Laboratories and small chip makers inspect 100 mm wafers under a microscope. Loading each one with tweezers chips edges and leaves particles. They need a benchtop microscope wafer loader. It takes wafers singly from an open cassette, shows each to the naked eye, tilted and turning, aligns its flat, lays it on the microscope's stage and later returns it to its own slot. It stands left of the microscope in a clean room at 15 to 30 °C. Only a wafer's back and edge may be touched.

We expect to sell 120 a year. We mill, turn and assemble in house. Regular suppliers do moulding, plating, sheet metal, castings, grinding, painting, circuit boards and harnesses.

Given interfaces:
- Wafers 100 ±0.5 mm, 0.525 mm thick.
- SEMI E1 cassette: 25 slots at 4.76 mm, the first 14.53 mm above its seat; 1.2 kg full.
- Stage: wafer pad 40 mm across, top 250 mm above the bench. Its docking block is 55.8 mm wide, 214 to 230 mm above the bench, with its face 31 mm from the pad's centre. It docks with up to 20 N.
- House vacuum, -60 to -80 kPa; mains, 100 to 240 V.

| Target | Limit |
|---|---|
| Handling time per wafer, in slot order, without viewing | 20 s |
| Position on the stage | ±1 mm |
| Flat's angle | ±2° |
| Tilt for viewing | at least 15° |
| Body, cord plugged in (hand-over parts may reach over the stage) | 300 wide, 800 mm deep |
| Mass | 25 kg |
| Power cut or emergency stop | no wafer falls |
| Moving parts below the working surface | out of fingers' reach |
| Cleaning round the viewing place | no tools |
| Works cost; tooling | €6,000 each; €10,000 in all |

---

## What the slots and the stage dictate

A wafer takes 0.525 of the 4.76 mm pitch, so 4.24 mm is left for whatever reaches in. The cassette weighs 12 N; with about 1.8 kg of moving lift, the elevator carries 30 N. A wafer weighs only 0.1 N, so accuracy and cleanliness size the handling parts, not strength.

I measure from the axis of the viewing chuck, with y toward the cassette. The cassette stands behind, its wafers centred at y = 253 mm, and the stage docks on the right. All drives lie under the decks and covers, and a fan draws air down past the wafers and out.

| Problem | Chosen | Rejected, and why |
|---|---|---|
| Reaching the cassette | Two-link arm | Linear slide: its carriage must stay in front of the cassette well, so it would draw back to y = -85, among the centring plate and panel |
| Centring | Fixed arc | Closing fingers: another drive, and more contact |
| Swapping wafers | Double-ended arm | Single-ended arm: a second lift-and-turn cycle and a parking place |
| Cassette lift | Lead screw | Belt: drops the cassette in a power cut unless braked |

## A straight path from two turning joints

The crank and the blade arm both measure 104.5 mm. A fixed 60-tooth pulley and a 30-tooth one at the elbow turn the arm back at twice the crank's angle, so the wafer's centre runs straight. The crank needs 86°, and the axis of the blade's stem comes forward only to about y = -15.

The blade is 1.52 mm spring steel with a 0.48 mm PEEK pad. At 2.0 mm together, they leave 2.24 mm of free height in the slot. The pad's groove covers about 110 mm². The non-return valve takes 5 of the house vacuum's 60 kPa, so the pad holds with 6 N.

The link passes 1.5 mm above the crank's elbow, too close for a hose loop. Suction therefore crosses the elbow through a gallery between two lip seals. The chuck turns endlessly and gets the same.

## Centring by running into an arc

Wafers lie loose in the cassette. The blade releases its suction and runs 2.6 mm past the chuck's axis, and an arc of radius 50.4 stops the wafer at 1.6 mm. The blade grips again and draws back 1.6 mm. The diameter's tolerance then leaves 0.25 mm of error along the stroke. Sideways the shallow arc guides less firmly.

## Showing the wafer to the eye

A 22 mm chuck rises through the blade's 25 mm opening, with 1.5 mm of room all round. It lifts 40 mm and tilts 20°. The wafer's low edge then stands at 230 + 54 cos 20° - 50 sin 20° = 264 mm, 9 mm above the centring plate.

The tilt gears are 108:18. A spring holds the head against an adjustable level stop, so backlash doesn't disturb the level position. A reflective sensor finds the flat as the chuck turns.

The chuck's grooves cover about 165 mm², so 55 kPa holds with 9 N. This is the only place where a wafer tilts, so its valve is normally open and keeps suction without power. A reservoir and non-return valve bridge a short loss of house vacuum.

## One half-turn for two wafers

The exchange arm has ends 165 mm apart. It rises 20 mm, turns 180° and sinks. Raised, its underside is at 258.5 mm and clears the centring plate's screws by 1.5 mm. Its wafer surface sinks from 263 to 243 mm, past the stage's 250 mm, and its open end lets the pad leave sideways.

An eccentric with 10 mm throw lifts it. At both dead centres it holds without torque.

## Lifting the cassette from behind

Guides beside the cassette would take the flanks needed for the controller board and cables. Two forks therefore reach through the well's rear wall from a carriage on 12 mm rods. The load acts at most 147 mm in front of the rods: 30 N × 147 mm = 4.4 N·m. Over an effective 38 mm of each long bush that makes about 60 N, against a rating of 657 N.

The Tr12 × 2 screw works at about 30% efficiency, so it can't run back. The motor is set to 0.4 A, or 0.08 N·m. Through the 16:30 belt it stalls at 0.08 × 30/16 × 2π × 0.3 / 0.002 = 140 N, enough for 30 N but limited if something is caught.

## Pieces for 120 machines, without hard tools

The tooling limit rules out a large injection mould for the curved nose. Silicone moulds suit this number, at about 20 casts each. Nearly all the rest comes from plate, bar and sheet.

| Pieces | Material | Process and what it asks |
|---|---|---|
| Base, bridge, elevator carriage, crank, centring plate, exchange arm | Aluminium 6061-T6 | Milled; inside corners take the cutter's radius |
| Covers, hatch lid, decks, well liner, rear panel | Steel DC01 | Laser cut, bent where needed, painted; one gauge per piece |
| Nose | Cast polyurethane | Silicone mould; 3.5 mm walls, bonded thread inserts |
| Control panels, motor plates | Aluminium 5052-H32 | Laser cut; flat |
| Shafts, chuck | Stainless 303 | Turned; bearing seats ground, chuck face lapped |
| Blade; its pad | Stainless 301; ESD PEEK | Cut, milled, lapped; bonded |
| Guide rods | Hardened shaft steel | Ground bar cut to length |
| Seal sleeves; tilt sector | Brass C360 | Turned; hobbed |
| Lift cam | 16MnCr5 | Turned, case-hardened, ground |
| Knobs, thumb screws | Aluminium 6061-T6 | Turned |
| Cassette lever | Acetal | Milled |

Bought: motors, rails, ball bushes, bearings, belts, pulleys, lead screws, lip seals, sensors, valves, fittings, switches, fan and a 24 V supply for all mains voltages.

## Building it from the base up

1. Feet and elevator go on the base; the carriage must run freely before the head is tightened.
2. Fan, vacuum parts, boards, well liner and supply follow.
3. The chuck unit is built on its column at the bench, then the pickup on its bridge. The fixed pulley is clamped once the arm's path, checked at the blade's seat, meets the chuck.
4. The exchange unit slides in from the right; then come the dock, rear panel and wiring.
5. Platform, covers, hatch lid and nose follow. Decks, arm, blade and centring plate go on last, away from handling damage.

## Where it stands against the brief

| Target | Verdict |
|---|---|
| Wafers and cassette | Met: 130 mm of stroke for 24 × 4.76 = 114 mm |
| Back and edge only | Not shown yet: pad, chuck and arm touch the back, the arc the edge, but in the slot the blade passes only about 1.1 mm above the next wafer's front. Sag, levelling and cassette tolerances must be added up against that |
| Stage | Met: 56 mm between jaws, stop adjustable by 1 mm either way; docking puts 20 N × 192 mm / 992 mm³ = 4 N/mm² on the post, which yields at about 240 |
| Vacuum, mains | Met: at 60 kPa the pad's 6 N hold a 0.1 N wafer; the supply takes 100 to 240 V and gives 4.5 A for a load of 3.7 A |
| 20 s | To be tested; the moves add up to 13 s before ramps and suction checks |
| ±1 mm | To be tested; wafer tolerance gives 0.25 and dock play 0.1 mm, while sideways seating, turning error and the post's bending in the dock are open |
| Flat ±2° | To be tested; a full motor step is 1.8° |
| Tilt 15° | Met: 20° |
| Body | Met: 263 mm over screw heads, 294 mm with the dock; 685 mm from button to cord plug, about 735 mm with the cord's bend |
| 25 kg | To be tested by weighing; estimated at 20 kg |
| Clean room, 15 to 30 °C | Open: 80 W warm the fan's 38 m³/h by 6 °C at free flow, and more behind slots. Temperatures inside, and particles at the wafer and the unfiltered outlet, must be measured |
| No wafer falls | To be tested; if power and house vacuum both stay off, the chuck holds only until the reservoir leaks away, so the tilt spring must first swing the head level. Near level, 0.5 N at 40 mm would give only 20 N·mm, while the motor's detent torque, usually about 5 N·mm at this size, resists with 6 × 5 = 30 N·mm through the gears. The spring therefore pulls with 1.5 N, which gives 60 N·mm. At full tilt, its 3 N at 39 mm and the head's weight ask 117 + 49 = 166 N·mm of the motor, which can hold 6 × 60 = 360 N·mm. Whether the head swings level against friction, hose and leads as well, and the motor still tilts it, is to be tested. A power cut also takes the suction from blade and exchange arm, even in mid-swing; how far a wafer then slides must be worked out, and if it can slide off, latching valves must keep the suction on just those pads that hold a wafer, since open empty ones would drain the reservoir |
| Fingers | Missed: two fork slots, 27 mm wide, stay open in the well, and the rising platform can pinch. A finger also fits through the deck's slot above the crank, the hole round the raised chuck and the opening under the raised exchange arm. The side hatch, 100 × 82 mm, would let in a whole hand, so a steel lid on magnets shuts it. No loader may be sold until one hood shuts fingers out of the well and the deck's slot, with only a low gap for blade and wafer and fine holes for the fan's air, and guards keep them out of the other openings |
| Cleaning | Met for the centring plate, which two thumb screws free. The decks lie on magnets, but getting the right one out past the exchange arm is to be tested |
| Cost | Not costed; before release, parts and labour must be priced against €6,000 and tools against €10,000. Silicone moulds, sheet covers and bought drives serve it |

I accept other compromises. The empty chuck draws air when switched off, so the house tap must be shut. The tilt gears' play is set by hand at assembly, and the lip seals need periodic replacement.

Decks and hatch have no interlock, which I don't accept: before release, switches on them and on the hood must cut the motors' supply, but not the suction. The model that follows has the hatch's lid, but not yet the hood, the other guards or the switches.

design.py (build123d, millimetres) builds the pieces and their assembly, and ends with product, the parts list, where each made piece names the folder of its shop programs. Its other words: bodies: what moves as one, the first standing still; joins: how the copies of a body hold; joints: a tree, each at 0 in the pose drawn; stops: copies that meet at the end of a range; couples: gears, screws, belts and cables; followers: pushed along until they touch; springs: their two ends; order: each copy with the way it comes from, and how far; show: about six seconds of the product at work; planet: wheels on a carrier; carries: the load of its use; yearly: how many are made in a year; spec: the ratings, loads, sizes and flows of such a product; drives: what moves each axis; tools: tool points with their payload; unit: two parts of one bought reducer or screw; harnesses: wires and cables with their ends, holds and runs, cut to length. Part 1 of 9:

FILE: design.py
import math
from collections import Counter

from build123d import *


# x = 0, y = 0 is the chuck's axis and z = 0 the bench. Pieces that stand in one place keep that zero;
# arms, cranks, panel pieces and all repeated pieces have their own.

# Sheet gauges
SKIN, SHEET, SHELF_T, MOTOR_PLATE_T, STRIP_T, FOIL, COMB_T = 1.21, 1.52, 1.9, 3.04, 4.76, 0.3, 0.76

# Holes are so much under size for a ball bush and for a pressed pin
BUSH_FIT, PIN_FIT = 0.015, 0.02
# Spring pins, which also serve as the flags of the slot sensors
SPRING_PIN, SPRING_PIN_WALL = 2, 0.4
# Width of all ball bearings; a snap ring's thickness and height, and the width and depth of its groove
BEARING_W, SNAP_T, SNAP_H, SNAP_SLOT, SNAP_DEPTH = 5, 1, 1.3, 1.1, 0.3
# Shafts are so much over size in a bearing (k5) and in a pressed hub, and under size where a hub slides on
IN_BEARING, PRESSED, SLIP = 0.005, 0.03, 0.02
# Lead-in of a seat, width of the relief at a ground shoulder, depth of the bed for an O-ring of 1 mm cord
LEAD, RELIEF, RING_BED = 0.3, 0.9, 0.78
# Cross hole by which a round post is tightened, and depth of the slot for the second of two dowels
TOMMY_HOLE, DOWEL_SLOT_DEPTH = 3.2, 5
# Width of the undercut behind a turned thread, by its size
UNDERCUT = {4: 1.3, 5: 1.6, 6: 1.6}
# Length of a set screw's flat and of the thread for a hose barb, mouth of a shaft's centre hole, holes for clinch nuts and for M3 clinch studs, an M3 washer
FLAT_L, BARB_THREAD, CENTRE_HOLE, CLINCH_HOLE, STUD_HOLE, WASHER_T = 7, 4.5, 2.5, 4.2, 2.95, 0.5
# Only a bearing's inner ring is tight, and at the tilt, which only rocks, that slides too. The lead screw's outer rings slide.
# At the chuck and the elbow, which come apart by hand for new seals, all rings slide but the upper inner one; the hub below is set under 10 N of preload.
# All other outer rings are bonded with retaining compound; on the turning shafts it cures under 10 N of preload, so that the pair has no play
RING_PLAY, BOND_GAP = 0.005, 0.025
SEAT_685, SEAT_688, SEAT_6801, SEAT_SLIDING, SEAT_BUSH, MOTOR_PILOT = 11 + BOND_GAP, 16 + BOND_GAP, 21 + BOND_GAP, 16 + RING_PLAY, 21 - BUSH_FIT, 22.1
# Lip seals 8 x 12 x 3: outside, width, length and angle of their seat's lead-in, and the bore of their shoulder
SEAL_D, SEAL_W, SEAL_LEAD, SEAL_LEAD_ANGLE, SEAL_SHOULDER = 12, 3, 1, 20, 9
# On a sealed shaft the flat lies on a thinner tail and the cross hole in a neck, so that the lips touch only ramps
TAIL_D, NECK_D, NECK_W, RAMP_ANGLE, FLAT_DEPTH = 6.35, 7, 2.4, 30, 0.5
TAIL_FLAT = TAIL_D / 2 - FLAT_DEPTH

# Body
X_LEFT, X_RIGHT, TOP, SKIRT, CORNER = -137, 123, 240, 4, 12
X_MID = (X_LEFT + X_RIGHT) / 2
IN_LEFT, IN_RIGHT, IN_TOP = X_LEFT + SKIN, X_RIGHT - SKIN, TOP - SKIN
SEAM, REAR, REAR_SCREW_Y, REAR_SCREW_Z = -22, 490, 481, 40
BASE_Z, FLOOR, BASE_FRONT = 16, 28, -100
GRIPS = [(42, 120), (415, 475)]  # finger notches in the covers' lower edge
# The feet adjust 3 either way. A spanner reaches the rear ones through the notches, and the front ones with the nose off
FEET = [(X_MID + s * half, y) for half, y in ((93, -75), (108, sum(GRIPS[1]) / 2)) for s in (-1, 1)]
HATCH_Y, HATCH_Z, HATCH_MAGNETS, HATCH_BUTTONS = (93, 193), (60, 142), [(86, 101), (200, 101)], [(96.2, 63.2), (189.8, 63.2)]
VENT_Y, VENT_PITCH, VENTS, VENT_Z = 78, 7, 46, (31, 67)
FAN_Y, FAN_Z, FAN_X = 452, 93, -105
DECK_X, DECK_REAR, DECK_TOP, WELL_R, ARM_GAP = (-123, 109), 149, TOP + SHEET, 39, 21.5
SLOT_END, SLOT_END_R, LEDGE_Y = (4, 150.5), 9, 144
DECK_POSTS = [(-107, 136), (45, 134), (90, 134), (70, 62)]
LEFT_MAGNETS, RIGHT_MAGNETS, SEAT_MAGNET = [(-119.5, -8), (-119.5, 70)], [(105.5, 30), (105.5, 85)], (-56, -17)
LEFT_BUTTONS, RIGHT_BUTTONS, DECK_BUTTON_D, DECK_BUTTON_T = [(-119.5, 8), (-119.5, 130)], [(105.5, 55), (105.5, 135)], 6, 1.2  # they locate the decks
PILLARS, PILLAR_D = [(-118, 152), (105, 90)], 15.875

# Nose
NOSE_FRONT, NOSE_HALF, NOSE_WALL, NOSE_LEAN, NOSE_BLEND = -142, 108, 3.5, 10, 300
NOSE_OPEN_X, NOSE_OPEN_Y, BUTTON_L = 83, -100, 26
NOSE_SCREW_SUNK = 1  # the blade's seat passes over the left screw
PANEL_AT, PANEL_W, PANEL_H, PANEL_SUNK = (X_MID, -120, 148.5), 186, 124, 7
BUTTON_X, STOP_Z, POWER_Z, STOP_BEZEL, POWER_BEZEL = 44, 65, 39, (14, 14), (19, 14)
TIE_BAR_X, TIE_BAR_Y, TIE_BAR_Z, TIE_BAR_T = (4, 28), -75, (42.4, 56), 5  # the buttons' leads are tied to it

# Panel, about its middle
PLATE_W, PLATE_H, BOARD_T, SPACER = 196, 147, 1.6, 8
KEY_BOARD_Z = -SHEET - SPACER
KEY_PITCH, KEY_PROUD = 8.25, 2.5
KEY_COLUMNS = [(-14.5, 13), (0, 12)]
SLOT_KEYS = [(u, (k - (n - 1) / 2) * KEY_PITCH) for u, n in KEY_COLUMNS for k in range(n)]
START_KEY, STOP_KEY, MODE_KEY, REJECT_KEY, MACRO_KEY, DISPLAY = (-79, 33), (-79, -5), (-79, -39), (-55, 33), (32.5, 30.5), (-31.5, 33)
LAMPS = [(-56, v) for v in (3, -5, -13, -26.5, -34.5, -42.5, -50.5)]
MACRO_U, MACRO_W, MACRO_H = 49.5, 67, 107
KNOBS, KNOB_SKIRT, POT_PINS = [(61, v) for v in (34.5, 9.5, -15.5)], 5.5, [(11, v) for v in (-5, 0, 5)]
TOGGLES = [(32.5, v) for v in (7, -17.5)]
CODE_SWITCHES = [(u, -45.5) for u in (41, 69)]
PANEL_STUD = (-20, -66)  # earth stud, under the nose's rim; the panel's back is left bare of paint

# Cassette elevator
WELL_X, WELL_FRONT, WELL_REAR, WELL_NOTCH_X, WELL_NOTCH_Y = 93, 168.5, 369, 101, (164, 189)
LINER_FRONT, LINER_REAR, LINER_LIP, CABLE_WAY = WELL_FRONT - SHEET, 367, 79, (66, 198, 62)
WALL_Y = WELL_FRONT + 1  # the front wall's face in the well; it leaves room for the pickup's elbow
BEAM_Y, BEAM_Z, BEAM_HOLDER_T, BEAM_STUD_Y, BEAM_STUD_PITCH = 178, 226.5, 13.5, 203.5, 13
BEAM_HOLDER_H, BEAM_RECESS, BEAM_RECESS_Y, BEAM_STOP, BEAM_STOP_T = 23, 5.5, (WELL_FRONT, WELL_NOTCH_Y[1] + 1), 1.5, 3.7
OVERHANG_AT, OVERHANG_SIZE, OVERHANG_HOLES, OVERHANG_LEADS, OVERHANG_FOOT_X = (-3, WELL_FRONT, 232), (8, 4, 27), (-11, -17), -25, 9
PLATFORM_X, PLATFORM_Y, PLATFORM_TOP, PLATFORM_T, GUIDE_T = 90, (173, 361), 236.5, 6, 6
PLATFORM_Z = PLATFORM_TOP - PLATFORM_T
H_BAR, SLOTS, SLOT_PITCH, FIRST_SLOT = 6.35, 25, 4.76, 14.53  # cassette for 100 mm wafers, SEMI E1
LOCATOR_Y = 256
CASSETTE_Y = LOCATOR_Y - H_BAR / 2  # the H-bar lies against the locator, and the wafers' centres over the bar's middle
ELEVATOR_UP, ELEVATOR_DOWN = 1, 129
FORK_X, FORK_T, FORK_SUNK = 48.5, 10, 3
SCREW_Y, END_FLOAT, ROD_X, ROD_D, BUFFER_T = 400, 0.3, 30, 12, 4
SCREW_D, SCREW_ROOT, NUT_BODY, NUT_FLANGE, NUT_HOLES = 12, 9.5, 16, 30, [(0, -11.5), (0, 11.5)]  # Tr12 x 2, ISO 2904
CARRIAGE_X, CARRIAGE_Y, CARRIAGE_Z, NUT_Z = FORK_X - FORK_T / 2, (378, 422), (161, 221), 196
UPRIGHT_X, UPRIGHT_T, UPRIGHT_W, HEAD_Z = 71, 8, 30, (226, 236)
ELEVATOR_BELT_Z, ELEVATOR_PLATE_Z = 42, FLOOR + 30
PEDESTAL_W, PEDESTAL_LEG, PEDESTAL_TOP, PEDESTAL_LIP = 26, (373, 386), 54, 1.5
COMB_Y = SCREW_Y - UPRIGHT_W / 2 - COMB_T
LEVER_PIVOT, LEVER_SPRING_Y, LEVER_FLAG_Y, LEVER_FLOOR, LEVER_LOW, LEVER_SWING = (292, 225), 272, 256, 203, 221, 7.5
LEVER_PRESSED = 6.2  # flush with the platform
SPRING_D, SPRING_WIRE, SPRING_COILS, SPRING_FREE, SPRING_FITTED = 6, 0.45, 11, 27, LEVER_LOW - LEVER_FLOOR + 4  # about 1 N

# Pickup: two equal links, the second geared 2 : 1 by a belt, carry the wafer's centre along x = 0
CRANK_Y, LINK, BLADE_SET, PICKUP_Y = 58, 104.5, 25.5, 120
STEM = (-102, 3)  # on the blade, from the wafer's centre
BLADE_Z, PAD_T, BLADE_HALF, BLADE_WAIST, BLADE_ROOT, TIP_GAP = 245.5, 0.48, 22, 13.5, -109, 12.5
BLADE_TOP, BLADE_SEAT_Z, BLADE_CHANNEL_DEPTH = BLADE_Z + SHEET, 243, 0.8
# With its suction off the blade runs on past the chuck's axis, until the arc has seated the wafer and the blade has slipped by TIP_EASE under it.
# It then grips and draws back, which brings the wafer onto the chuck's axis and clear of the arc. Its opening is eased to let the chuck through there
DRAW_BACK, TIP_EASE, PICKUP_ENDS, CRANK_STOP_R, CRANK_STOP_D = 1.6, 1, (-3, CASSETTE_Y + 0.5), 30, 6
BRIDGE_Z, CRANK_Z, ELBOW_Z, LINK_Z, HOUSING_Z = (173, 181), (204, 216), (204, 225), (226.5, 234.5), (113, 201.5)
CRANK_W, LINK_W, GALLERY_Z, LINK_MID = 22, 18, sum(ELBOW_Z) / 2, sum(LINK_Z) / 2
STEM_FOOT, STEM_PIN_Z, HOUSING_FLAT, HOUSING_FLAT_Z = LINK_Z[0] - 4, LINK_Z[0] - 1, 6, (128, 150)
PICKUP_BELT_Z, LINK_BELT_Z, CRANK_FLAG_R = 99, 198, 50
IDLER_AT, IDLER_D, IDLER_W, IDLER_TRAVEL, THIN_SPACER = (75, -5.8), 12, 9, 2.4, 1.5  # on the crank
IDLER_Z = LINK_BELT_Z - IDLER_W / 2
CRANK_FOOT = PICKUP_BELT_Z - 5
PICKUP_MOTOR_X, SHELF_TOP, WHEEL_R, WHEEL_Z, WHEEL_T = 55, 108, 58, 84, 4
WHEEL_SLOT = (WHEEL_Z - 2, WHEEL_Z + WHEEL_T + 2)  # in the well's walls
FLUTES, FLUTE_D, FLUTE_R, FINGER_HOLE_R = 90, 3.175, WHEEL_R + 0.9, WHEEL_R - 10
SHELF_POSTS = [(101, 171), (14, 122), (14, 158)]

# Chuck
CHUCK_D, CHUCK_T, CHUCK_TOP, CHUCK_GROOVE, CHUCK_HUB_Z = 22, 3, 244, 0.4, 226
CHUCK_LIFT, CHUCK_TILT, TILT_Z = 40, 20, 190
TILT_STOP_R, TILT_STOP_ANGLE, TILT_STOP_D, TILT_ENDS, LEVEL_SCREW_X = 18, 245, 4, (-0.6, CHUCK_TILT + 0.5), -10.5
TILT_SPRING_D, TILT_SPRING_WIRE, TILT_SPRING_COILS, TILT_SPRING_FREE = 4, 0.4, 46, 18.8  # 1.5 N level, 3 N tilted: it swings the head level against the unpowered motor
TILT_SPRING_X, TILT_SPRING_Z, HOOK = 11, 135.5, 3.8
SPRING_POST_L, POST_EYE, POST_EYE_D, POST_EYE_T = 8, 6.5, 1.2, 1.5
COLUMN_Y, SLIDE_Y, CHUCK_CARRIAGE_Z, CHUCK_RAIL_Z = (-53, -45), (-32, -26), 150, 170
BLOCK_HALF, BLOCK_Z, PORT_Z, CHEEK_X, CHEEK_T = 14, (160, 200), 180, 22, 6
SECTOR_TEETH, PINION_TEETH, MODULE, BACKLASH, SECTOR_T, PINION_FACE = 108, 18, 1, 0.08, 4, (7.5, 12.5)
PINION_Z = TILT_Z - MODULE * (SECTOR_TEETH + PINION_TEETH) / 2
SECTOR_GAPS = range(-8, 3)
EAR_X, LIFT_AT, LIFT_BRACKET_Z, LUG_Z = (-35, -29), (36, -14.5), (64, 70), (100, 108)
SPIN_PLATE_Z, SPIN_PLATE_L, SPIN_POST_Y = BLOCK_Z[0] - 30 - MOTOR_PLATE_T, 43, 17.5
CHUCK_STOP_X, CHUCK_STOP_Z, CHUCK_STOP_D, CHUCK_FLAG = -22, 112, 6, (40, 170)

# Size plate and flat finder
SIZE_X, SIZE_FRONT, SIZE_CORNER, SIZE_Z, RECESS_R, SEAT_Z = 78, -98, -41, (244.5, 254.5), 50.4, 231.5
WAFER_R = 50  # SEMI M1
ARC_CENTRE = (0, RECESS_R - WAFER_R - DRAW_BACK)
THUMBS, THUMB_SEAT = [(-55, -77), (55, -77)], 249.5
SIZE_PINS = [(x + math.copysign(15, x), y) for x, y in THUMBS]
THUMB_DISH = [(0, THUMB_SEAT), (10.5, THUMB_SEAT, 3), (14.5, SIZE_Z[1]), (0, SIZE_Z[1])]
WAFER_RECESS = [(0, SIZE_Z[0]), (RECESS_R, SIZE_Z[0]), (RECESS_R, SIZE_Z[0] + 4), (RECESS_R + 2.5, SIZE_Z[1]), (0, SIZE_Z[1])]
FLAT_ANGLE, FLAT_LEAD_R = 221, 88
SEAT_FLOOR, FLAT_SENSOR_T = CHUCK_TOP - 2, 6  # under the wafer, seat and sensor lie lower than the chuck and the exchange arm's rim

# Exchange arm and stage dock
EXCHANGE_R, ARM_HALF, ARM_Z, RIM_T, CUP_R, ARM_CHANNEL_DEPTH = 82.5, 18, (238.5, 242), 0.8, (25.5, 34), 1.5
EXCHANGE_LIFT = 20  # clears the thumb screws
POST_X, POST_Y, POST_TOP = (109, 117), (-38, 55), 208
CARRIER_X, CARRIER_Y, CARRIER_Z, CARRIER_TOE = (69, 96), (-22, 37), (150, 204), -32
EXCHANGE_RAIL_Y, EXCHANGE_RAIL_Z, EXCHANGE_CARRIAGE_Z, TURN_BELT_Z = 23, 157, 166, 136
CAM_X, CAM_Z, CAM_R, CAM_T, CAM_Y, ROLLER_Z, CAM_PLATE_T = 76, 147, 20, 12, 38.5, 165, 3.42
LIFT_STOP, LIFT_OVERRUN, LIFT_FLAG, TURN_SENSOR_R, TURN_FLAG_R, HUB_Z, HUB_FLANGE = (2, 182), 1, (-16, 178), 20, 19.3, 225, 5
HUB_PIN_Z = HUB_Z + 4.5
STOP_LUG_W, STOP_LUG_R, STOP_LUG_Z = 6, (10, 18), 208
TURN_STOP_R, TURN_STOP_ANGLE, PASSAGE_X = 15, 114.5, 3  # the hub's lug meets a screw head 2 degrees beyond each end of the turn
DOCK_X, DOCK_HALF, DOCK_Z, JAW_W, JAW_EDGE = (122, 155), 40, (213, 232), 12, 1.2
DOCK_STOP_AT, DOCK_STOP_D, DOCK_STOP_H, DOCK_STOP_THROW = (130, 21.5), 8.5, 7, 1

# Electrics and vacuum
CONTROLLER_AT, CONTROLLER = (285, 162), (150, 115)
DRIVER_AT, DRIVER, DRIVER_COVER_Z = (0, 264), (160, 90), FLOOR + SPACER + BOARD_T + 30
SUPPLY_X, SUPPLY_Y, SUPPLY_Z = 87.5, 424.5, 104.5
INLET_AT, MAINS_FILTER_AT, BULKHEADS = (-8, 190), (62, 190), [(-119, 44), (-91, 44)]
BOX_X, BOX_Y, BOX_Z, GLAND_AT = (-36, 120), 431, (160, 235), (108, 210)
AIR_FILTER_AT, AIR_PORT_Z, CLAMP_AT, CLAMP_EYE, RIBBON_Z = (-121, 320), 12, (92, 158), (-10, 0, 5), 155
RESERVOIR_Y, RESERVOIR_D, RESERVOIR_H, RESERVOIR_PORT, NON_RETURN_L = 378, 26, 75, 18, 28
EARTH_STUDS, EARTH_SCREWS, LOCK_WASHER_T = [(22, 222), (62, 222), (-62, 62), (-115, 205), (-68, 205)], [(-62, 468), (-50, -88), (98, 370)], 0.8
COUPLER_X, COUPLER_Z, COUPLER_D, COUPLER_L, CLIP_X, CLIP_T, CLIP_EYE = 16, 94, 18, 46, (32, 48), 1.2, 15  # the nose's mains coupler and its two clips
COVER_STUDS, WELD_FLANGE = [(-108, 462), (-75, 462)], 1
INLET_TABS, FILTER_TABS, FILTER_HALF, PLUG_TAIL = {"L": (7, 3), "N": (-7, 3), "E": (0, 7)}, {"L": (9, 19), "N": (-9, 19), "E": (9, 8)}, 21, (0, 5, 47)
WINDOW_AT, WINDOW, GROMMET_AT, GROMMET_HOLE = (DRIVER_AT[1], 66), (60, 48), (76, 54), 22
MOUNT_H, MOUNT_FLOOR, MOUNT_SCREW = 6, 2.5, 7
MANIFOLD_X, MANIFOLD_Y, MANIFOLD_TOP, VALVE_X, GAUGE_X = (-112, -64), (25, 135), 46, -97, -73
STATIONS = [48 + 16 * k for k in range(5)]  # chuck, both ends of the exchange arm, pickup, stage

# Bought units
NEMA_11, NEMA_17, FOOT_H = 23, 31, 9  # pitch of the motors' screws, height of a foot's base
STEPPER_SIDE, STEPPER_L, STATOR_Z, STEPPER_LEADS_Z, LEADS_L = 42.3, 34, (-25, -8), -28.6, 12
SMALL_STEPPER_L, SPIN_STEPPER_L, LINE_FILTER_L, PROXIMITY_SIZE = 32, 45, 17, (8, 25, 7)
CAM_MOTOR_L, CAM_MOTOR_OFFSET, LIFT_NUT_Z = 57.3, 7, 53.5
FAN_SIDE, FAN_T, FAN_PITCH, FAN_BORE, FAN_HUB, FAN_BLADES = 60, 25, 50, 57, 31, 7
BELT_BACK, BELT_LAND = 0.6, 0.254  # outside and inside a GT2 belt's pitch line

UP, DOWN, LEFT, RIGHT, FRONT, BACK = (0, 0, 1), (0, 0, -1), (-1, 0, 0), (1, 0, 0), (0, -1, 0), (0, 1, 0)
CUT, SIDES = Mode.SUBTRACT, (-1, 1)
PITCH = {2: 0.4, 2.5: 0.45, 3: 0.5, 4: 0.7, 5: 0.8, 6: 1, 8: 1.25}
CLEARANCE = {2: 2.4, 2.5: 2.9, 3: 3.4, 4: 4.5, 5: 5.5}
HEAD = {2: 3.8, 2.5: 4.5, 3: 5.5, 4: 7, 5: 8.5}
CONE = {"Flat": 2.1, "Flat socket": 2.24}  # countersunk heads in thread diameters, ISO 7046 and ISO 10642


def polar(r, degrees, about=(0, 0)):
    return about[0] + r * math.cos(math.radians(degrees)), about[1] + r * math.sin(math.radians(degrees))


def corners(u, v, about=(0, 0)):
    return [(about[0] + a * u / 2, about[1] + b * v / 2) for a in SIDES for b in SIDES]


def at(point, way=UP, x=None):
    """A place whose z axis points along way."""
    return Location(Plane(point, x_dir=x or (BACK if abs(tuple(way)[0]) > 0.9 else RIGHT), z_dir=way))


def spot(place, point):
    return tuple((place * Pos(*point)).position)


def heading(place, way):
    return tuple(Vector(spot(place, way)) - place.position)


def centres(length, small, large):
    """Distance between the axes of two GT2 pulleys under a belt of that length."""
    free = length - small - large
    return (free + math.sqrt(free ** 2 - 8 * ((large - small) / math.pi) ** 2)) / 4


def reach(y):
    """Angle of the pickup's links to the x axis with the wafer's centre at y."""
    return math.degrees(math.asin((y - CRANK_Y) / (2 * LINK)))


def slot_height(slot):
    """The elevator's place at which the blade passes midway under the wafer in that slot."""
    return round(BLADE_Z + 1 + SLOT_PITCH / 2 - (PLATFORM_TOP + FIRST_SLOT + (slot - 1) * SLOT_PITCH), 2)


ELEVATOR_BELT, PICKUP_BELT, TURN_BELT, LINK_BELT = (158, 16, 30), (284, 16, 60), (200, 16, 60), (304, 30, 60)
ELEVATOR_MOTOR = (0, SCREW_Y + centres(*ELEVATOR_BELT))
PICKUP_MOTOR = (PICKUP_MOTOR_X, CRANK_Y + math.sqrt(centres(*PICKUP_BELT) ** 2 - PICKUP_MOTOR_X ** 2))
TURN_MOTOR = (EXCHANGE_R, -centres(*TURN_BELT))
CAM_MOTOR_HOLES = [polar(15.5, 30 + 60 * k, (0, -CAM_MOTOR_OFFSET)) for k in range(6)]
ELBOW = polar(LINK, 180 - reach(PICKUP_Y), (0, CRANK_Y))
ELBOW_UV = polar(LINK, 180 - BLADE_SET)
LINK_L, LINK_ANGLE = math.dist(ELBOW_UV, STEM), math.degrees(math.atan2(STEM[1] - ELBOW_UV[1], STEM[0] - ELBOW_UV[0]))

HERE = Location()
PANEL = Pos(*PANEL_AT) * Rot(90 - NOSE_LEAN, 0, 0)
CRANK = Pos(0, CRANK_Y) * Rot(0, 0, 180 - reach(PICKUP_Y))
BLADE = Pos(0, PICKUP_Y) * Rot(0, 0, reach(PICKUP_Y) + BLADE_SET)
FOREARM = BLADE * Pos(*ELBOW_UV) * Rot(0, 0, LINK_ANGLE)
IDLER = CRANK * Pos(*IDLER_AT, IDLER_Z)
EXCHANGE = Pos(EXCHANGE_R, 0)
FINDER = Rot(0, 0, FLAT_ANGLE)
OVERHANG = Pos(*OVERHANG_AT)  # it looks straight up at the well's edge, so that a wafer that would land there sends its light back even if polished
PROXIMITY = Pos(EXCHANGE_R, STOP_LUG_R[1] + 1.25, CARRIER_Z[1] + MOTOR_PLATE_T)  # it finds the hub's lug when the arm has turned
TILT_STOP = polar(TILT_STOP_R, TILT_STOP_ANGLE, (0, TILT_Z))
SPRING_POSTS = [at((TILT_SPRING_X, SLIDE_Y[1], TILT_SPRING_Z), BACK), at((TILT_SPRING_X, SPIN_POST_Y, BLOCK_Z[0]), DOWN)]
SPRING_HOOKS = [Vector(spot(place, (0, 0, POST_EYE))) for place in SPRING_POSTS]
TILT_SPRING, TILT_SPRING_FITTED = at(SPRING_HOOKS[0], SPRING_HOOKS[1] - SPRING_HOOKS[0]) * Pos(0, 0, HOOK), round(math.dist(*SPRING_HOOKS) - 2 * HOOK, 1)
INLET, MAINS_FILTER = at((INLET_AT[0], REAR, INLET_AT[1]), BACK, LEFT), at((MAINS_FILTER_AT[0], REAR - SHEET, MAINS_FILTER_AT[1]), FRONT, UP)
SUPPLY, AIR_FILTER, MANIFOLD_INLET = at((SUPPLY_X, SUPPLY_Y, SUPPLY_Z), RIGHT, UP), Pos(*AIR_FILTER_AT, FLOOR), at((VALVE_X - 4, MANIFOLD_Y[1], FLOOR + 7), BACK)
RESERVOIR = Pos(AIR_FILTER_AT[0], RESERVOIR_Y, FLOOR)
NON_RETURN = RESERVOIR * at((0, RESERVOIR_PORT, AIR_PORT_Z), BACK)
COUPLER_Y = COLUMN_Y[0] - SPACER - CLIP_T - COUPLER_D / 2
MAINS_SOCKET, MAINS_PLUG = (at((COUPLER_X, COUPLER_Y, COUPLER_Z), way) for way in (RIGHT, LEFT))
GLAND, CLAMP, RIBBON_CLIP = at((GLAND_AT[0], BOX_Y, GLAND_AT[1]), FRONT), Pos(*CLAMP_AT, FLOOR), at((IN_LEFT + 12, 4, RIBBON_Z), RIGHT)
STOP_BUTTON, POWER_BUTTON = Pos(BUTTON_X, NOSE_FRONT + 1.5, STOP_Z) * Rot(85, 0, 0), Pos(BUTTON_X, NOSE_FRONT + 0.2, POWER_Z) * Rot(90, 0, 0)


# ---------------------------------------------------------------- features

def block(x, y, z, mode=Mode.ADD):
    with Locations((sum(x) / 2, sum(y) / 2, sum(z) / 2)):
        Box(abs(x[1] - x[0]), abs(y[1] - y[0]), abs(z[1] - z[0]), mode=mode)


def span(width, middle=0):
    return middle - width / 2, middle + width / 2


def boss(point, way, d, length, mode=Mode.ADD):
    add(Solid.make_cylinder(d / 2, length, Plane(point, z_dir=way)), mode=mode)


def drill(points, way, d, depth):
    add([Solid.make_cylinder(d / 2, depth, Plane(p, z_dir=way)) for p in points], mode=CUT)


def countersink(points, way, d, mouth):
    add([Solid.make_cone(mouth / 2, d / 2, (mouth - d) / 2, Plane(p, z_dir=way)) for p in points], mode=CUT)


def ream(points, way, d, depth):
    """Holes that fit, with a lead-in."""
    drill(points, way, d, depth)
    countersink(points, way, d, d + 2 * LEAD)


def tap_blind(points, way, d, depth):
    """Threads, and the core hole that runs on beyond them."""
    drill(points, way, d, depth)
    drill(points, way, d - PITCH[d], depth + 2 * PITCH[d])


def outline(points):
    """A face through (u, v) or (u, v, corner radius)."""
    turning = sum(a[0] * b[1] - a[1] * b[0] for a, b in zip(points, [*points[1:], points[0]]))
    face = Face(Wire.make_polygon([p[:2] for p in (points if turning > 0 else points[::-1])]))
    for r in {p[2] for p in points if len(p) > 2}:
        face = face.fillet_2d(r, [v for v in face.vertices() if any(p[2:] == (r,) and math.dist(p[:2], (v.X, v.Y)) < 1e-6 for p in points)])
    return face


def prism(axis, section, ends, mode=Mode.ADD):
    """Extrudes a section along an axis. Its coordinates are (y, z) for X, (x, z) for Y and (x, y) for Z."""
    plane = {"X": Plane.YZ.offset(min(ends)), "Y": Plane.XZ.offset(-max(ends)), "Z": Plane.XY.offset(min(ends))}[axis]
    extrude(plane * (outline(section) if isinstance(section, list) else section), amount=abs(ends[1] - ends[0]), dir=plane.z_dir, mode=mode)


def rounded(u, v, r):
    return [(u[0], v[0], r), (u[1], v[0], r), (u[1], v[1], r), (u[0], v[1], r)]


def both_sides(half):
    return half + [(-p[0], *p[1:]) for p in half[::-1]]


def slots(middles, length, width, angle=0):
    with BuildSketch() as sketch:
        with Locations(*middles):
            SlotOverall(length, width, rotation=angle)
    return sketch.sketch


def arc_slot(centre, r, start, sweep, width):
    with BuildSketch() as sketch:
        SlotArc(Edge.make_three_point_arc(*[polar(r, start + k * sweep / 2, centre) for k in range(3)]), width)
    return sketch.sketch


def stop_slot(centre, r, angles, pin):
    short = math.degrees(0.5 / r)
    return arc_slot(centre, r, min(angles) + short, abs(angles[1] - angles[0]) - 2 * short, pin + 1)


def dowel_seats(pins):
    """A hole and a slot along x, so that the pins' pitch needn't be exact."""
    ream(pins[:1], UP, 3 + PIN_FIT, 6)
    prism("Z", slots([pins[1][:2]], 4.5, 3 + PIN_FIT), (pins[1][2], pins[1][2] + DOWEL_SLOT_DEPTH), CUT)


def hexagon(flats):
    return [polar(flats / math.sqrt(3), 60 * k) for k in range(6)]


def turned(profile, mode=Mode.ADD, about=(0, 0)):
    """Revolves (radius, z) points about an upright axis."""
    revolve(Pos(*about) * (Plane.XZ * outline(profile)), Axis((*about, 0), UP), mode=mode)


def stepped(start, *steps, edge=0.3):
    """A shaft from z = start through (diameter, z) steps, chamfered at both ends."""
    points, z = [], start
    for d, end in steps:
        points, z = points + [(d / 2, z), (d / 2, end)], end
    first, last = points[0][0], points[-1][0]
    turned([(0, start), (first - edge, start), (first, start + edge), *points[1:-1], (last, z - edge), (last - edge, z), (0, z)])


def fold(axis, corner, u, v, ends, t=SHEET, inside=None):
    """Two legs of sheet that run from the outside of a square bend to u and to v."""
    (a, b), r = corner, inside or t
    i, j = a + math.copysign(t, u - a), b + math.copysign(t, v - b)
    prism(axis, [(a, b, r + t), (u, b), (u, j), (i, j, r), (i, v), (a, v)], ends)


def up_to_shoulder(d, z):
    """Steps of a ground seat that ends in a relief at a shoulder."""
    return (d, z - RELIEF), (round(d) - 0.4, z)


def two_seats(d, ends):
    """Steps for a pair of bearings. The upper one slides over the stretch between the seats."""
    return (d - SLIP, ends[0]), (d + IN_BEARING, ends[0] + BEARING_W), (d - SLIP, ends[1] - BEARING_W), *up_to_shoulder(d + IN_BEARING, ends[1])


def from_shoulder(z, d, end):
    return (round(d) - 0.4, z + RELIEF), (d, end)


def tooth_gaps(teeth, which, backlash=BACKLASH):
    """Those gaps of a 20 degree spur gear whose tooth 0 points along +x; gap 0 follows it."""
    pitch_r = MODULE * teeth / 2
    base_r, root_r, out_r = pitch_r * math.cos(math.radians(20)), pitch_r - 1.25 * MODULE, pitch_r + 1.2 * MODULE
    unrolled = lambda r: math.tan(a := math.acos(min(base_r / r, 1))) - a
    flank = lambda r, s: polar(r, s * math.degrees((math.pi * MODULE / 2 + backlash) / (2 * pitch_r) - unrolled(pitch_r) + unrolled(r)))
    low = max(base_r, root_r)
    with BuildSketch() as gap:
        with BuildLine():
            for s in SIDES:
                ThreePointArc(flank(low, s), flank(pitch_r, s), flank(out_r, s))
                if low > root_r:
                    Line(flank(root_r, s), flank(low, s))
            for r in (root_r, out_r):
                ThreePointArc(flank(r, -1), (r, 0), flank(r, 1))
        make_face()
    return [Rot(0, 0, 360 * (n + 0.5) / teeth) * gap.face() for n in which]


# ---------------------------------------------------------------- fastenings

class Screws:
    """A pattern of like screws: where their heads bear, and the way they point. The pieces take their holes from it."""
    patterns, count = [], Counter()

    def __init__(self, head, d, length, points, way, frame=HERE, black=False):
        self.head, self.d, self.length, self.points, self.way, self.frame = head, d, length, [Vector(p) for p in points], Vector(way), frame
        self.piece, self.finish = f"{head} screw M{d}x{length}" + " black" * black, "blackened steel" if black else "stainless steel"
        self.copies = [f"{self.piece}-{Screws.count[self.piece] + k + 1}" for k in range(len(points))]
        self.places = [frame * Location(Plane(p, z_dir=-self.way)) for p in self.points]
        Screws.count[self.piece] += len(points)
        Screws.patterns.append(self)

    def bore(self, d, start, end, frame):
        drill([spot(frame, p + self.way * start) for p in self.points], heading(frame, self.way), d, end - start)

    def clear(self, through, sunk=0, d=None, frame=HERE):
        self.bore(d or CLEARANCE[self.d], 0, through, frame)
        if sunk:
            self.bore(HEAD[self.d] + 1, -sunk, 0, frame)
        if self.head in CONE:
            countersink([spot(frame, p) for p in self.points], heading(frame, self.way), self.d, CONE[self.head] * self.d)

    def tap(self, through=0, frame=HERE):
        if through:
            self.bore(self.d, 0, through, frame)
        else:
            tap_blind([spot(frame, p) for p in self.points], heading(frame, self.way), self.d, self.length + 2 * PITCH[self.d])


def level(points, z):
    return [(x, y, z) for x, y in points]


def across_x(x, points):
    return [(x, y, z) for y, z in points]


def across_y(y, points):
    return [(x, y, z) for x, z in points]


def sensor_screws(*places, length=8):
    return Screws("Pan", 3, length, [spot(p, (s * 9.5, 0, 2.5)) for p in places for s in SIDES], heading(places[0], DOWN))


def hub_screw(place, seat, length, z=3.5):
    """A set screw that comes in along -x of the hub's place and bears at the radius seat."""
    return Screws("Set", 3, length, [(seat + length, 0, z)], LEFT, place)


# Slot sensors
ELEVATOR_SENSORS = [at((UPRIGHT_X - UPRIGHT_T / 2, SCREW_Y, z), LEFT) for z in (NUT_Z, NUT_Z - ELEVATOR_DOWN + 1)]
CASSETTE_SENSOR = at((0, LEVER_FLAG_Y + 0.7, LEVER_FLOOR))  # the flag swings back as it dips
COMB_SENSOR = at((-FORK_X - FORK_T / 2, COMB_Y + COMB_T / 2, NUT_Z), LEFT, FRONT)
PICKUP_SENSORS = [Pos(0, CRANK_Y, BRIDGE_Z[1]) * Rot(0, 0, 180 - reach(y)) * Pos(CRANK_FLAG_R, 0) * Rot(0, 0, turn) for y, turn in ((0, 0), (CASSETTE_Y, 180))]
CHUCK_SENSOR = at((CHUCK_FLAG[0], COLUMN_Y[1], CHUCK_FLAG[1]), BACK, LEFT)
TILT_SENSOR = at((-BLOCK_HALF - SECTOR_T / 2, SLIDE_Y[1], 151), BACK)
LIFT_SENSORS = [at((POST_X[0], LIFT_FLAG[0], LIFT_FLAG[1] + z), LEFT) for z in (0, EXCHANGE_LIFT)]
TURN_SENSOR = at((EXCHANGE_R - TURN_SENSOR_R, 0, CARRIER_Z[1] + MOTOR_PLATE_T))

# Pulleys, at the ends of their hubs
SMALL_MID, LARGE_MID = 10.5, 11.5
MOTOR_PULLEYS = [at((*ELEVATOR_MOTOR, ELEVATOR_BELT_Z + SMALL_MID), DOWN), at((*PICKUP_MOTOR, PICKUP_BELT_Z - SMALL_MID)), at((*TURN_MOTOR, TURN_BELT_Z + SMALL_MID), DOWN, FRONT)]
SCREW_PULLEY = at((0, SCREW_Y, ELEVATOR_BELT_Z - LARGE_MID))
ELBOW_PULLEY = FOREARM * Pos(0, 0, LINK_BELT_Z - LARGE_MID)
CRANK_PULLEY = CRANK * at((0, 0, PICKUP_BELT_Z + LARGE_MID), DOWN, LEFT)
SUN_PULLEY, SUN_HUB = at((0, CRANK_Y, BRIDGE_Z[1])), LINK_BELT_Z - 4.5 - BRIDGE_Z[1]
TURN_PULLEY = at((EXCHANGE_R, 0, TURN_BELT_Z + LARGE_MID), DOWN, BACK)

# Frame
LEFT_POST_X = IN_LEFT + 6
s_left_post = Screws("Cap", 4, 20, [(LEFT_POST_X, y, BASE_Z) for y in (-10, 8)], UP)
s_pillars = Screws("Cap", 4, 20, level(PILLARS, BASE_Z), UP)
s_bridge = Screws("Cap", 4, 16, level([*PILLARS, (LEFT_POST_X, -10), (LEFT_POST_X, 8)], BRIDGE_Z[1]), DOWN)
LINER_FEET, WALL_FEET = corners(2 * WELL_X + 17, 130, (0, 278)), [(x, WALL_Y + 8) for x in (-42, 47)]
s_liner = Screws("Cap", 3, 16, level(LINER_FEET, BASE_Z), UP)
s_well_wall = Screws("Cap", 3, 16, level(WALL_FEET, BASE_Z), UP)
s_rear_panel = Screws("Pan", 3, 8, [(X_MID + x, REAR, (BASE_Z + FLOOR) / 2) for x in (-100, 0, 100)], FRONT)
BEAM_STUDS = [[at((s * (WELL_X - SHEET), BEAM_STUD_Y, BEAM_Z + k * BEAM_STUD_PITCH / 2), (s, 0, 0)) for k in SIDES] for s in SIDES]
# Covers
s_left_front = Screws("Button", 3, 8, across_x(X_LEFT, [(-17, 52), (-17, 167)]), RIGHT)
s_left_rear = Screws("Button", 3, 5, [(X_LEFT, REAR_SCREW_Y, REAR_SCREW_Z)], RIGHT)
s_right_front = Screws("Button", 3, 5, across_x(X_RIGHT, [(29, 58), (29, 163)]), LEFT)
s_right_rear = Screws("Button", 3, 5, [(X_RIGHT, REAR_SCREW_Y, REAR_SCREW_Z)], LEFT)
s_left_seam, s_right_seam = (Screws("Button", 3, 5, [(s * 6.5 - WELL_X, REAR_SCREW_Y, TOP)], DOWN) for s in SIDES)
s_left_top, s_right_top = (Screws(head, 2, 4, [(x, 162, TOP)], DOWN) for head, x in (("Pan", -14), ("Slotted", 16.5)))
s_nose_top = Screws("Cap", 3, 8, [(s * 88, -36, TOP - NOSE_SCREW_SUNK) for s in SIDES], DOWN, black=True)
s_nose_side = Screws("Flat", 3, 12, across_x(X_RIGHT - 0.5, [(-32, 58), (-32, 167)]), LEFT, black=True)
s_nose_floor = Screws("Pan", 3, 8, [(X_MID + x, BASE_FRONT + 6, BASE_Z - SHEET) for x in (-75, 0, 75)], UP)
s_side_strip = Screws("Flat socket", 3, 12, across_x(POST_X[1] + STRIP_T, [(-17, 34), (-17, 79), (29, 34), (29, 79), (0, 176), (29, 176)]), LEFT)
# Elevator
s_uprights = Screws("Cap", 4, 20, level(corners(2 * UPRIGHT_X, 18, (0, SCREW_Y)), BASE_Z), UP)
s_head_plate = Screws("Cap", 4, 14, level(corners(2 * UPRIGHT_X, 18, (0, SCREW_Y)), HEAD_Z[1] - 4.5), DOWN)
s_pedestal = Screws("Cap", 4, 20, [(s * 7, sum(PEDESTAL_LEG) / 2, BASE_Z) for s in SIDES], UP)
s_elevator_nut = Screws("Cap", 3, 10, [(x, SCREW_Y + y, NUT_Z - 4) for x, y in NUT_HOLES], UP)
FORK_HOLES = corners(34, 32, (SCREW_Y, NUT_Z))
s_forks = [Screws("Cap", 4, 16, across_x(s * (FORK_X + FORK_T / 2 - FORK_SUNK), FORK_HOLES), (-s, 0, 0)) for s in SIDES]
ELEVATOR_POSTS = corners(58, 30, ELEVATOR_MOTOR)
s_elevator_plate = Screws("Cap", 3, 8, level(ELEVATOR_POSTS, ELEVATOR_PLATE_Z + MOTOR_PLATE_T), DOWN)
s_elevator_motor = Screws("Cap", 3, 6, level(corners(NEMA_17, NEMA_17, ELEVATOR_MOTOR), ELEVATOR_PLATE_Z), UP)
s_motor_pulleys = [hub_screw(p, 2, 4, 3) for p in MOTOR_PULLEYS]
s_screw_pulley, s_elbow_pulley, s_crank_pulley = (hub_screw(p, seat, 4) for p, seat in ((SCREW_PULLEY, 3.5), (ELBOW_PULLEY, TAIL_FLAT), (CRANK_PULLEY, 3.5)))
LEVEL_Z, LEVEL_Y, LOCK_Y, SCREW_SLOT = PLATFORM_TOP - 1.5, (286, 344), (278, 352), 0.9
COLLAR_D, COLLAR_T = 8.5, 2
LEVELLERS = [(s * FORK_X, y) for s in SIDES for y in LEVEL_Y]
s_level_locks = Screws("Set", 4, 4, [(s * FORK_X, y, PLATFORM_Z + 4) for s in SIDES for y in LOCK_Y], DOWN, black=True)
s_locator = Screws("Cap", 4, 8, [(s * 39, 327, PLATFORM_TOP + 2) for s in SIDES], DOWN)
s_guide = Screws("Cap", 4, 8, [(s * 41.5, 188, PLATFORM_TOP + 2) for s in SIDES], DOWN)
s_tray = Screws("Flat", 3, 10, [(s * x, y, PLATFORM_TOP) for s in SIDES for x, y in ((84, 187), (74, 271))], DOWN)
s_tray_front = Screws("Pan", 3, 6, [(s * 69.5, 183, PLATFORM_TOP - 3) for s in SIDES], DOWN)
s_lever_bracket = Screws("Pan", 3, 8, [(24.5, y, PLATFORM_TOP - 2.5) for y in (255, 273)], DOWN)
s_elevator_sensors, s_cassette_sensor, s_comb_sensor = sensor_screws(*ELEVATOR_SENSORS), sensor_screws(CASSETTE_SENSOR, length=6), sensor_screws(COMB_SENSOR)
s_comb = Screws("Pan", 3, 6, [(-UPRIGHT_X, COMB_Y, z) for z in (87, 137, 187)], BACK)
# Pickup
s_housing = Screws("Cap", 3, 12, level([polar(15, a, (0, CRANK_Y)) for a in (90, 210, 330)], BRIDGE_Z[0] - 5), UP)
s_sun = [hub_screw(SUN_PULLEY * Rot(0, 0, angle), 11, 4, SUN_HUB / 2) for angle in (0, 90)]  # tightened once the blade's path is timed to the chuck
s_crank = hub_screw(CRANK * at((0, 0, sum(CRANK_Z) / 2), UP, LEFT), 3.5, 6, 0)
s_idler = Screws("Cap", 3, 30, [(0, 0, 0)], UP, IDLER)
s_link = [Screws("Set", 4, 4, [(x + s * 8, 0, LINK_MID)], (-s, 0, 0), FOREARM) for x, s in zip((0, LINK_L), SIDES)]  # they also plug the link's passage
s_elbow_plug = Screws("Set", 3, 4, [(0, 0, LINK_BELT_Z - LARGE_MID)], UP, FOREARM)
s_blade = Screws("Flat", 2, 4, level(corners(20, 30, (BLADE_ROOT + 16, 0)), BLADE_TOP), DOWN, BLADE)
s_shelf = Screws("Flat", 3, 8, level(SHELF_POSTS, SHELF_TOP - SHELF_T), UP)
s_pickup_motor = Screws("Pan", 3, 5, level(corners(NEMA_17, NEMA_17, PICKUP_MOTOR), SHELF_TOP - SHELF_T), UP)
s_wheel = hub_screw(at((*PICKUP_MOTOR, WHEEL_Z)), 2, 4, -4)
s_pickup_sensors = sensor_screws(*PICKUP_SENSORS)
s_overhang = Screws("Pan", 2, 5, [(0, -OVERHANG_SIZE[1] / 2 - SHEET, z) for z in OVERHANG_HOLES], BACK, OVERHANG)
s_overhang_bracket = Screws("Pan", 3, 6, [(OVERHANG_FOOT_X, y, BRIDGE_Z[1] + SHEET) for y in (140, 151)], DOWN)
# Chuck
RAIL_HOLES = (-37.5, -12.5, 12.5, 37.5)
s_column = Screws("Cap", 4, 20, [(x, sum(COLUMN_Y) / 2, BASE_Z) for x in (-32, 9, 50)], UP)
s_chuck_rail = Screws("Cap", 3, 10, [(0, COLUMN_Y[1] + 3.5, CHUCK_RAIL_Z + z) for z in RAIL_HOLES], FRONT)
s_slide = Screws("Cap", 3, 6, across_y(SLIDE_Y[0] + 3, corners(20, 15, (0, CHUCK_CARRIAGE_Z))), FRONT)
CHEEK_HOLES = (168, 180)
s_cheeks = Screws("Cap", 3, 12, [(s * CHEEK_X, SLIDE_Y[0], z) for s in SIDES for z in CHEEK_HOLES], BACK)
s_ear = Screws("Cap", 3, 12, [(sum(EAR_X) / 2, SLIDE_Y[0], PINION_Z + s * 8) for s in SIDES], BACK)

s_lug = Screws("Cap", 3, 12, [(LIFT_AT[0] + s * 12, SLIDE_Y[0], sum(LUG_Z) / 2) for s in SIDES], BACK)
s_lift_nut = Screws("Cap", 3, 10, level([polar(8, a, LIFT_AT) for a in (0, 180, 270)], LUG_Z[1] + 3.5), DOWN)
s_lift_bracket = Screws("Cap", 3, 16, [(LIFT_AT[0] + s * 9, COLUMN_Y[0], sum(LIFT_BRACKET_Z) / 2) for s in SIDES], BACK)
s_lift_motor = Screws("Cap", 3, 10, level(corners(NEMA_17, NEMA_17, LIFT_AT), LIFT_BRACKET_Z[1]), DOWN)
s_tilt_motor = Screws("Cap", 2.5, 8, across_x(EAR_X[1], corners(NEMA_11, NEMA_11, (0, PINION_Z))), LEFT)
PINION, SECTOR = at((-27, 0, PINION_Z), RIGHT), at((-BLOCK_HALF - SECTOR_T, 0, TILT_Z), RIGHT, DOWN)
s_pinion = hub_screw(PINION, 2, 4)
s_sector = Screws("Flat", 3, 8, [(-BLOCK_HALF - SECTOR_T, y, 176) for y in (-8, 8)], RIGHT)
s_spin_plate = Screws("Cap", 3, 8, [(0, s * SPIN_POST_Y, SPIN_PLATE_Z) for s in SIDES], UP)
s_spin_motor = Screws("Cap", 2.5, 5, level(corners(NEMA_11, NEMA_11), SPIN_PLATE_Z + MOTOR_PLATE_T), DOWN)
s_level = Screws("Set", 3, 10, [(LEVEL_SCREW_X, -SPIN_PLATE_L / 2 - 10, SPIN_PLATE_Z + MOTOR_PLATE_T / 2)], BACK)  # the spring holds the head level against it
COUPLING = Pos(0, 0, BLOCK_Z[0] - 22.5)
s_coupling_motor, s_coupling_spindle = hub_screw(COUPLING, 2, 6), hub_screw(COUPLING, TAIL_FLAT, 4, 16.5)
s_chuck_sensor, s_tilt_sensor = sensor_screws(CHUCK_SENSOR), sensor_screws(TILT_SENSOR)
s_seat = Screws("Cap", 4, 16, [(x, sum(COLUMN_Y) / 2, SIZE_Z[0] - 4.5) for x in (-33, 48)], DOWN)
s_flat_sensor = Screws("Flat", 3, 10, [(68, 0, SEAT_FLOOR)], DOWN, FINDER)
# Exchange arm
s_post_foot = Screws("Cap", 4, 20, [(POST_X[0] - 10, s * 9, BASE_Z) for s in SIDES], UP)
s_post = Screws("Cap", 4, 16, across_x(POST_X[1], [(0, 50), (0, 75)]), LEFT)
s_exchange_rail = Screws("Cap", 3, 10, [(POST_X[0] - 3.5, EXCHANGE_RAIL_Y, EXCHANGE_RAIL_Z + z) for z in RAIL_HOLES], RIGHT)
s_carrier = Screws("Cap", 3, 30, across_x(CARRIER_X[0], corners(20, 15, (EXCHANGE_RAIL_Y, EXCHANGE_CARRIAGE_Z))), RIGHT)
s_roller = Screws("Cap", 5, 16, [(CAM_X, CARRIER_Y[1] + 7, ROLLER_Z)], FRONT)
s_turn_plate = Screws("Cap", 3, 8, [(EXCHANGE_R + s * 7, CARRIER_TOE + 4.5, CARRIER_Z[0] - MOTOR_PLATE_T) for s in SIDES], UP)  # clear of the pulley, inside the belt
s_turn_motor = Screws("Cap", 2.5, 5, level(corners(NEMA_11, NEMA_11, TURN_MOTOR), CARRIER_Z[0] - MOTOR_PLATE_T), UP)
s_turn_pulley = hub_screw(TURN_PULLEY, 5.5, 4)
s_cam_plate = Screws("Cap", 4, 12, [(sum(POST_X) / 2, POST_Y[1] + CAM_PLATE_T, z) for z in (128, 152)], FRONT)
s_cam_motor = Screws("Flat", 3, 6, across_y(POST_Y[1], [polar(15.5, a, (CAM_X, CAM_Z - CAM_MOTOR_OFFSET)) for a in (30, 150, 210, 330)]), BACK)
CAM = at((CAM_X, CAM_Y, CAM_Z), BACK, UP)
s_cam = hub_screw(CAM, 2.5, 6, CAM_T - 4)
s_arm = Screws("Flat", 2.5, 8, [(x, s * 10, ARM_Z[1]) for x in (-16.5, -5.5, 5.5, 16.5) for s in SIDES], DOWN, EXCHANGE)
s_lift_sensors, s_turn_sensor = sensor_screws(*LIFT_SENSORS), sensor_screws(TURN_SENSOR, length=5)
s_bearing_cap = Screws("Cap", 3, 8, level([polar(TURN_STOP_R, s * TURN_STOP_ANGLE, (EXCHANGE_R, 0)) for s in SIDES], CARRIER_Z[1] + MOTOR_PLATE_T), DOWN)
s_proximity = Screws("Cap", 3, 10, [(0, y, PROXIMITY_SIZE[2]) for y in (11, 21)], DOWN, PROXIMITY)
s_dock = Screws("Cap", 4, 12, [(sum(POST_X) / 2, y, DOCK_Z[0]) for y in (-33, 33)], DOWN)
JAW_Y, JAW_HOLES = DOCK_HALF - JAW_W / 2, span(22)
s_jaws = Screws("Cap", 3, 20, [(sum(DOCK_X) / 2 + x, s * JAW_Y, DOCK_Z[1] - 3.5) for x in JAW_HOLES for s in SIDES], DOWN)
s_dock_stop = Screws("Cap", 3, 12, [(*DOCK_STOP_AT, DOCK_Z[0] + DOCK_STOP_H)], DOWN)
DOCK_SWITCH, DOCK_PIVOT = Pos(121, -13, DOCK_Z[0]), (10, -10)
s_dock_switch = Screws("Pan", 3, 14, [(5, -11, 10), (-5, 11, 10)], DOWN, DOCK_SWITCH)
# Dowels: the rails lie against theirs, and the chuck's column, the size plate's seat and the exchange unit stand on theirs
CHUCK_RAIL_PINS = [(-7.5, COLUMN_Y[1], CHUCK_RAIL_Z + s * 45) for s in SIDES]
EXCHANGE_RAIL_PINS = [(POST_X[0], EXCHANGE_RAIL_Y - 7.5, EXCHANGE_RAIL_Z + s * 45) for s in SIDES]
COLUMN_PINS, FOOT_PINS = [(x, sum(COLUMN_Y) / 2, FLOOR) for x in (-20, 38)], [(POST_X[0] - 10 + s * 5.5, 0, FLOOR) for s in SIDES]
SEAT_PINS = [(x, sum(COLUMN_Y) / 2, SEAT_Z) for x in (-24, 40)]
# Panel
PANEL_POSTS = [(u, s * 69) for u in (-80, 0, 80) for s in SIDES]
s_key_board = Screws("Pan", 3, 6, level(PANEL_POSTS, KEY_BOARD_Z - BOARD_T), UP, PANEL)
s_macro = Screws("Flat", 2, 5, level(corners(MACRO_W - 7, MACRO_H - 7, (MACRO_U, 0)), SHEET), DOWN, PANEL)
KNOB_PLACES = [PANEL * at((u, v, SHEET), UP, RIGHT) for u, v in KNOBS]
s_knobs = [hub_screw(p, 1.5, 4, 9.5) for p in KNOB_PLACES]
# Electrics and vacuum
CONTROLLER_POSTS = corners(CONTROLLER[0] - 10, CONTROLLER[1] - 10, CONTROLLER_AT)
CONTROLLER_X = -WELL_X + SHEET - 10
s_controller = Screws("Pan", 3, 6, across_x(CONTROLLER_X - BOARD_T, CONTROLLER_POSTS), RIGHT)
DRIVER_POSTS = corners(DRIVER[0] - 10, DRIVER[1] - 10, DRIVER_AT)
s_driver = Screws("Pan", 3, 6, level(DRIVER_POSTS, DRIVER_COVER_Z + SKIN), DOWN)
s_supply = Screws("Pan", 3, 4, across_x(SUPPLY_X - SHELF_T, corners(77, 105, (SUPPLY_Y, SUPPLY_Z))), RIGHT)
s_supply_bracket = Screws("Pan", 3, 8, [(SUPPLY_X - 12, y, FLOOR + SHELF_T) for y in (442, 466)], DOWN)
FAN_SCREWS = across_x(FAN_X + SHEET, corners(FAN_PITCH, FAN_PITCH, (FAN_Y, FAN_Z)))
s_fan_bracket = Screws("Pan", 3, 8, [(FAN_X + 11, FAN_Y + s * 15, FLOOR + SHEET) for s in SIDES], DOWN)
s_inlet = Screws("Pan", 3, 6, [(INLET_AT[0] + s * 20, REAR + 3, INLET_AT[1]) for s in SIDES], FRONT)
FILTER_STUDS = [MAINS_FILTER * Pos(0, s * 26, -SHEET) for s in SIDES]
s_air_filter = Screws("Pan", 3, 8, [(AIR_FILTER_AT[0], AIR_FILTER_AT[1] + s * 16, FLOOR + 2) for s in SIDES], DOWN)
s_reservoir = Screws("Pan", 3, 8, [spot(RESERVOIR, (s * 9.5, s * 16, 2)) for s in SIDES], DOWN)
s_clamp = Screws("Pan", 3, 8, [(CLAMP_AT[0], CLAMP_AT[1] + s * 11, FLOOR + 2) for s in SIDES], DOWN)
s_coupler = Screws("Pan", 3, 6, [(x, COLUMN_Y[0] - SPACER - 2 * CLIP_T, COUPLER_Z + CLIP_EYE) for x in CLIP_X], BACK)
s_earth = Screws("Cap", 4, 8, level(EARTH_SCREWS, FLOOR + LOCK_WASHER_T), DOWN)
s_mains_box = Screws("Pan", 3, 5, across_y(REAR, [(-20, BOX_Z[0] - 8), (70, BOX_Z[0] - 8), (BOX_X[0] - 8, 215)]), FRONT)
s_manifold = Screws("Cap", 4, 25, [(-84, y, MANIFOLD_TOP) for y in (MANIFOLD_Y[0] + 7, MANIFOLD_Y[1] - 7)], DOWN)
s_valves = Screws("Pan", 2, 6, [(VALVE_X + s * 11.5, y + s * 3, MANIFOLD_TOP + 2) for y in STATIONS for s in SIDES], DOWN)
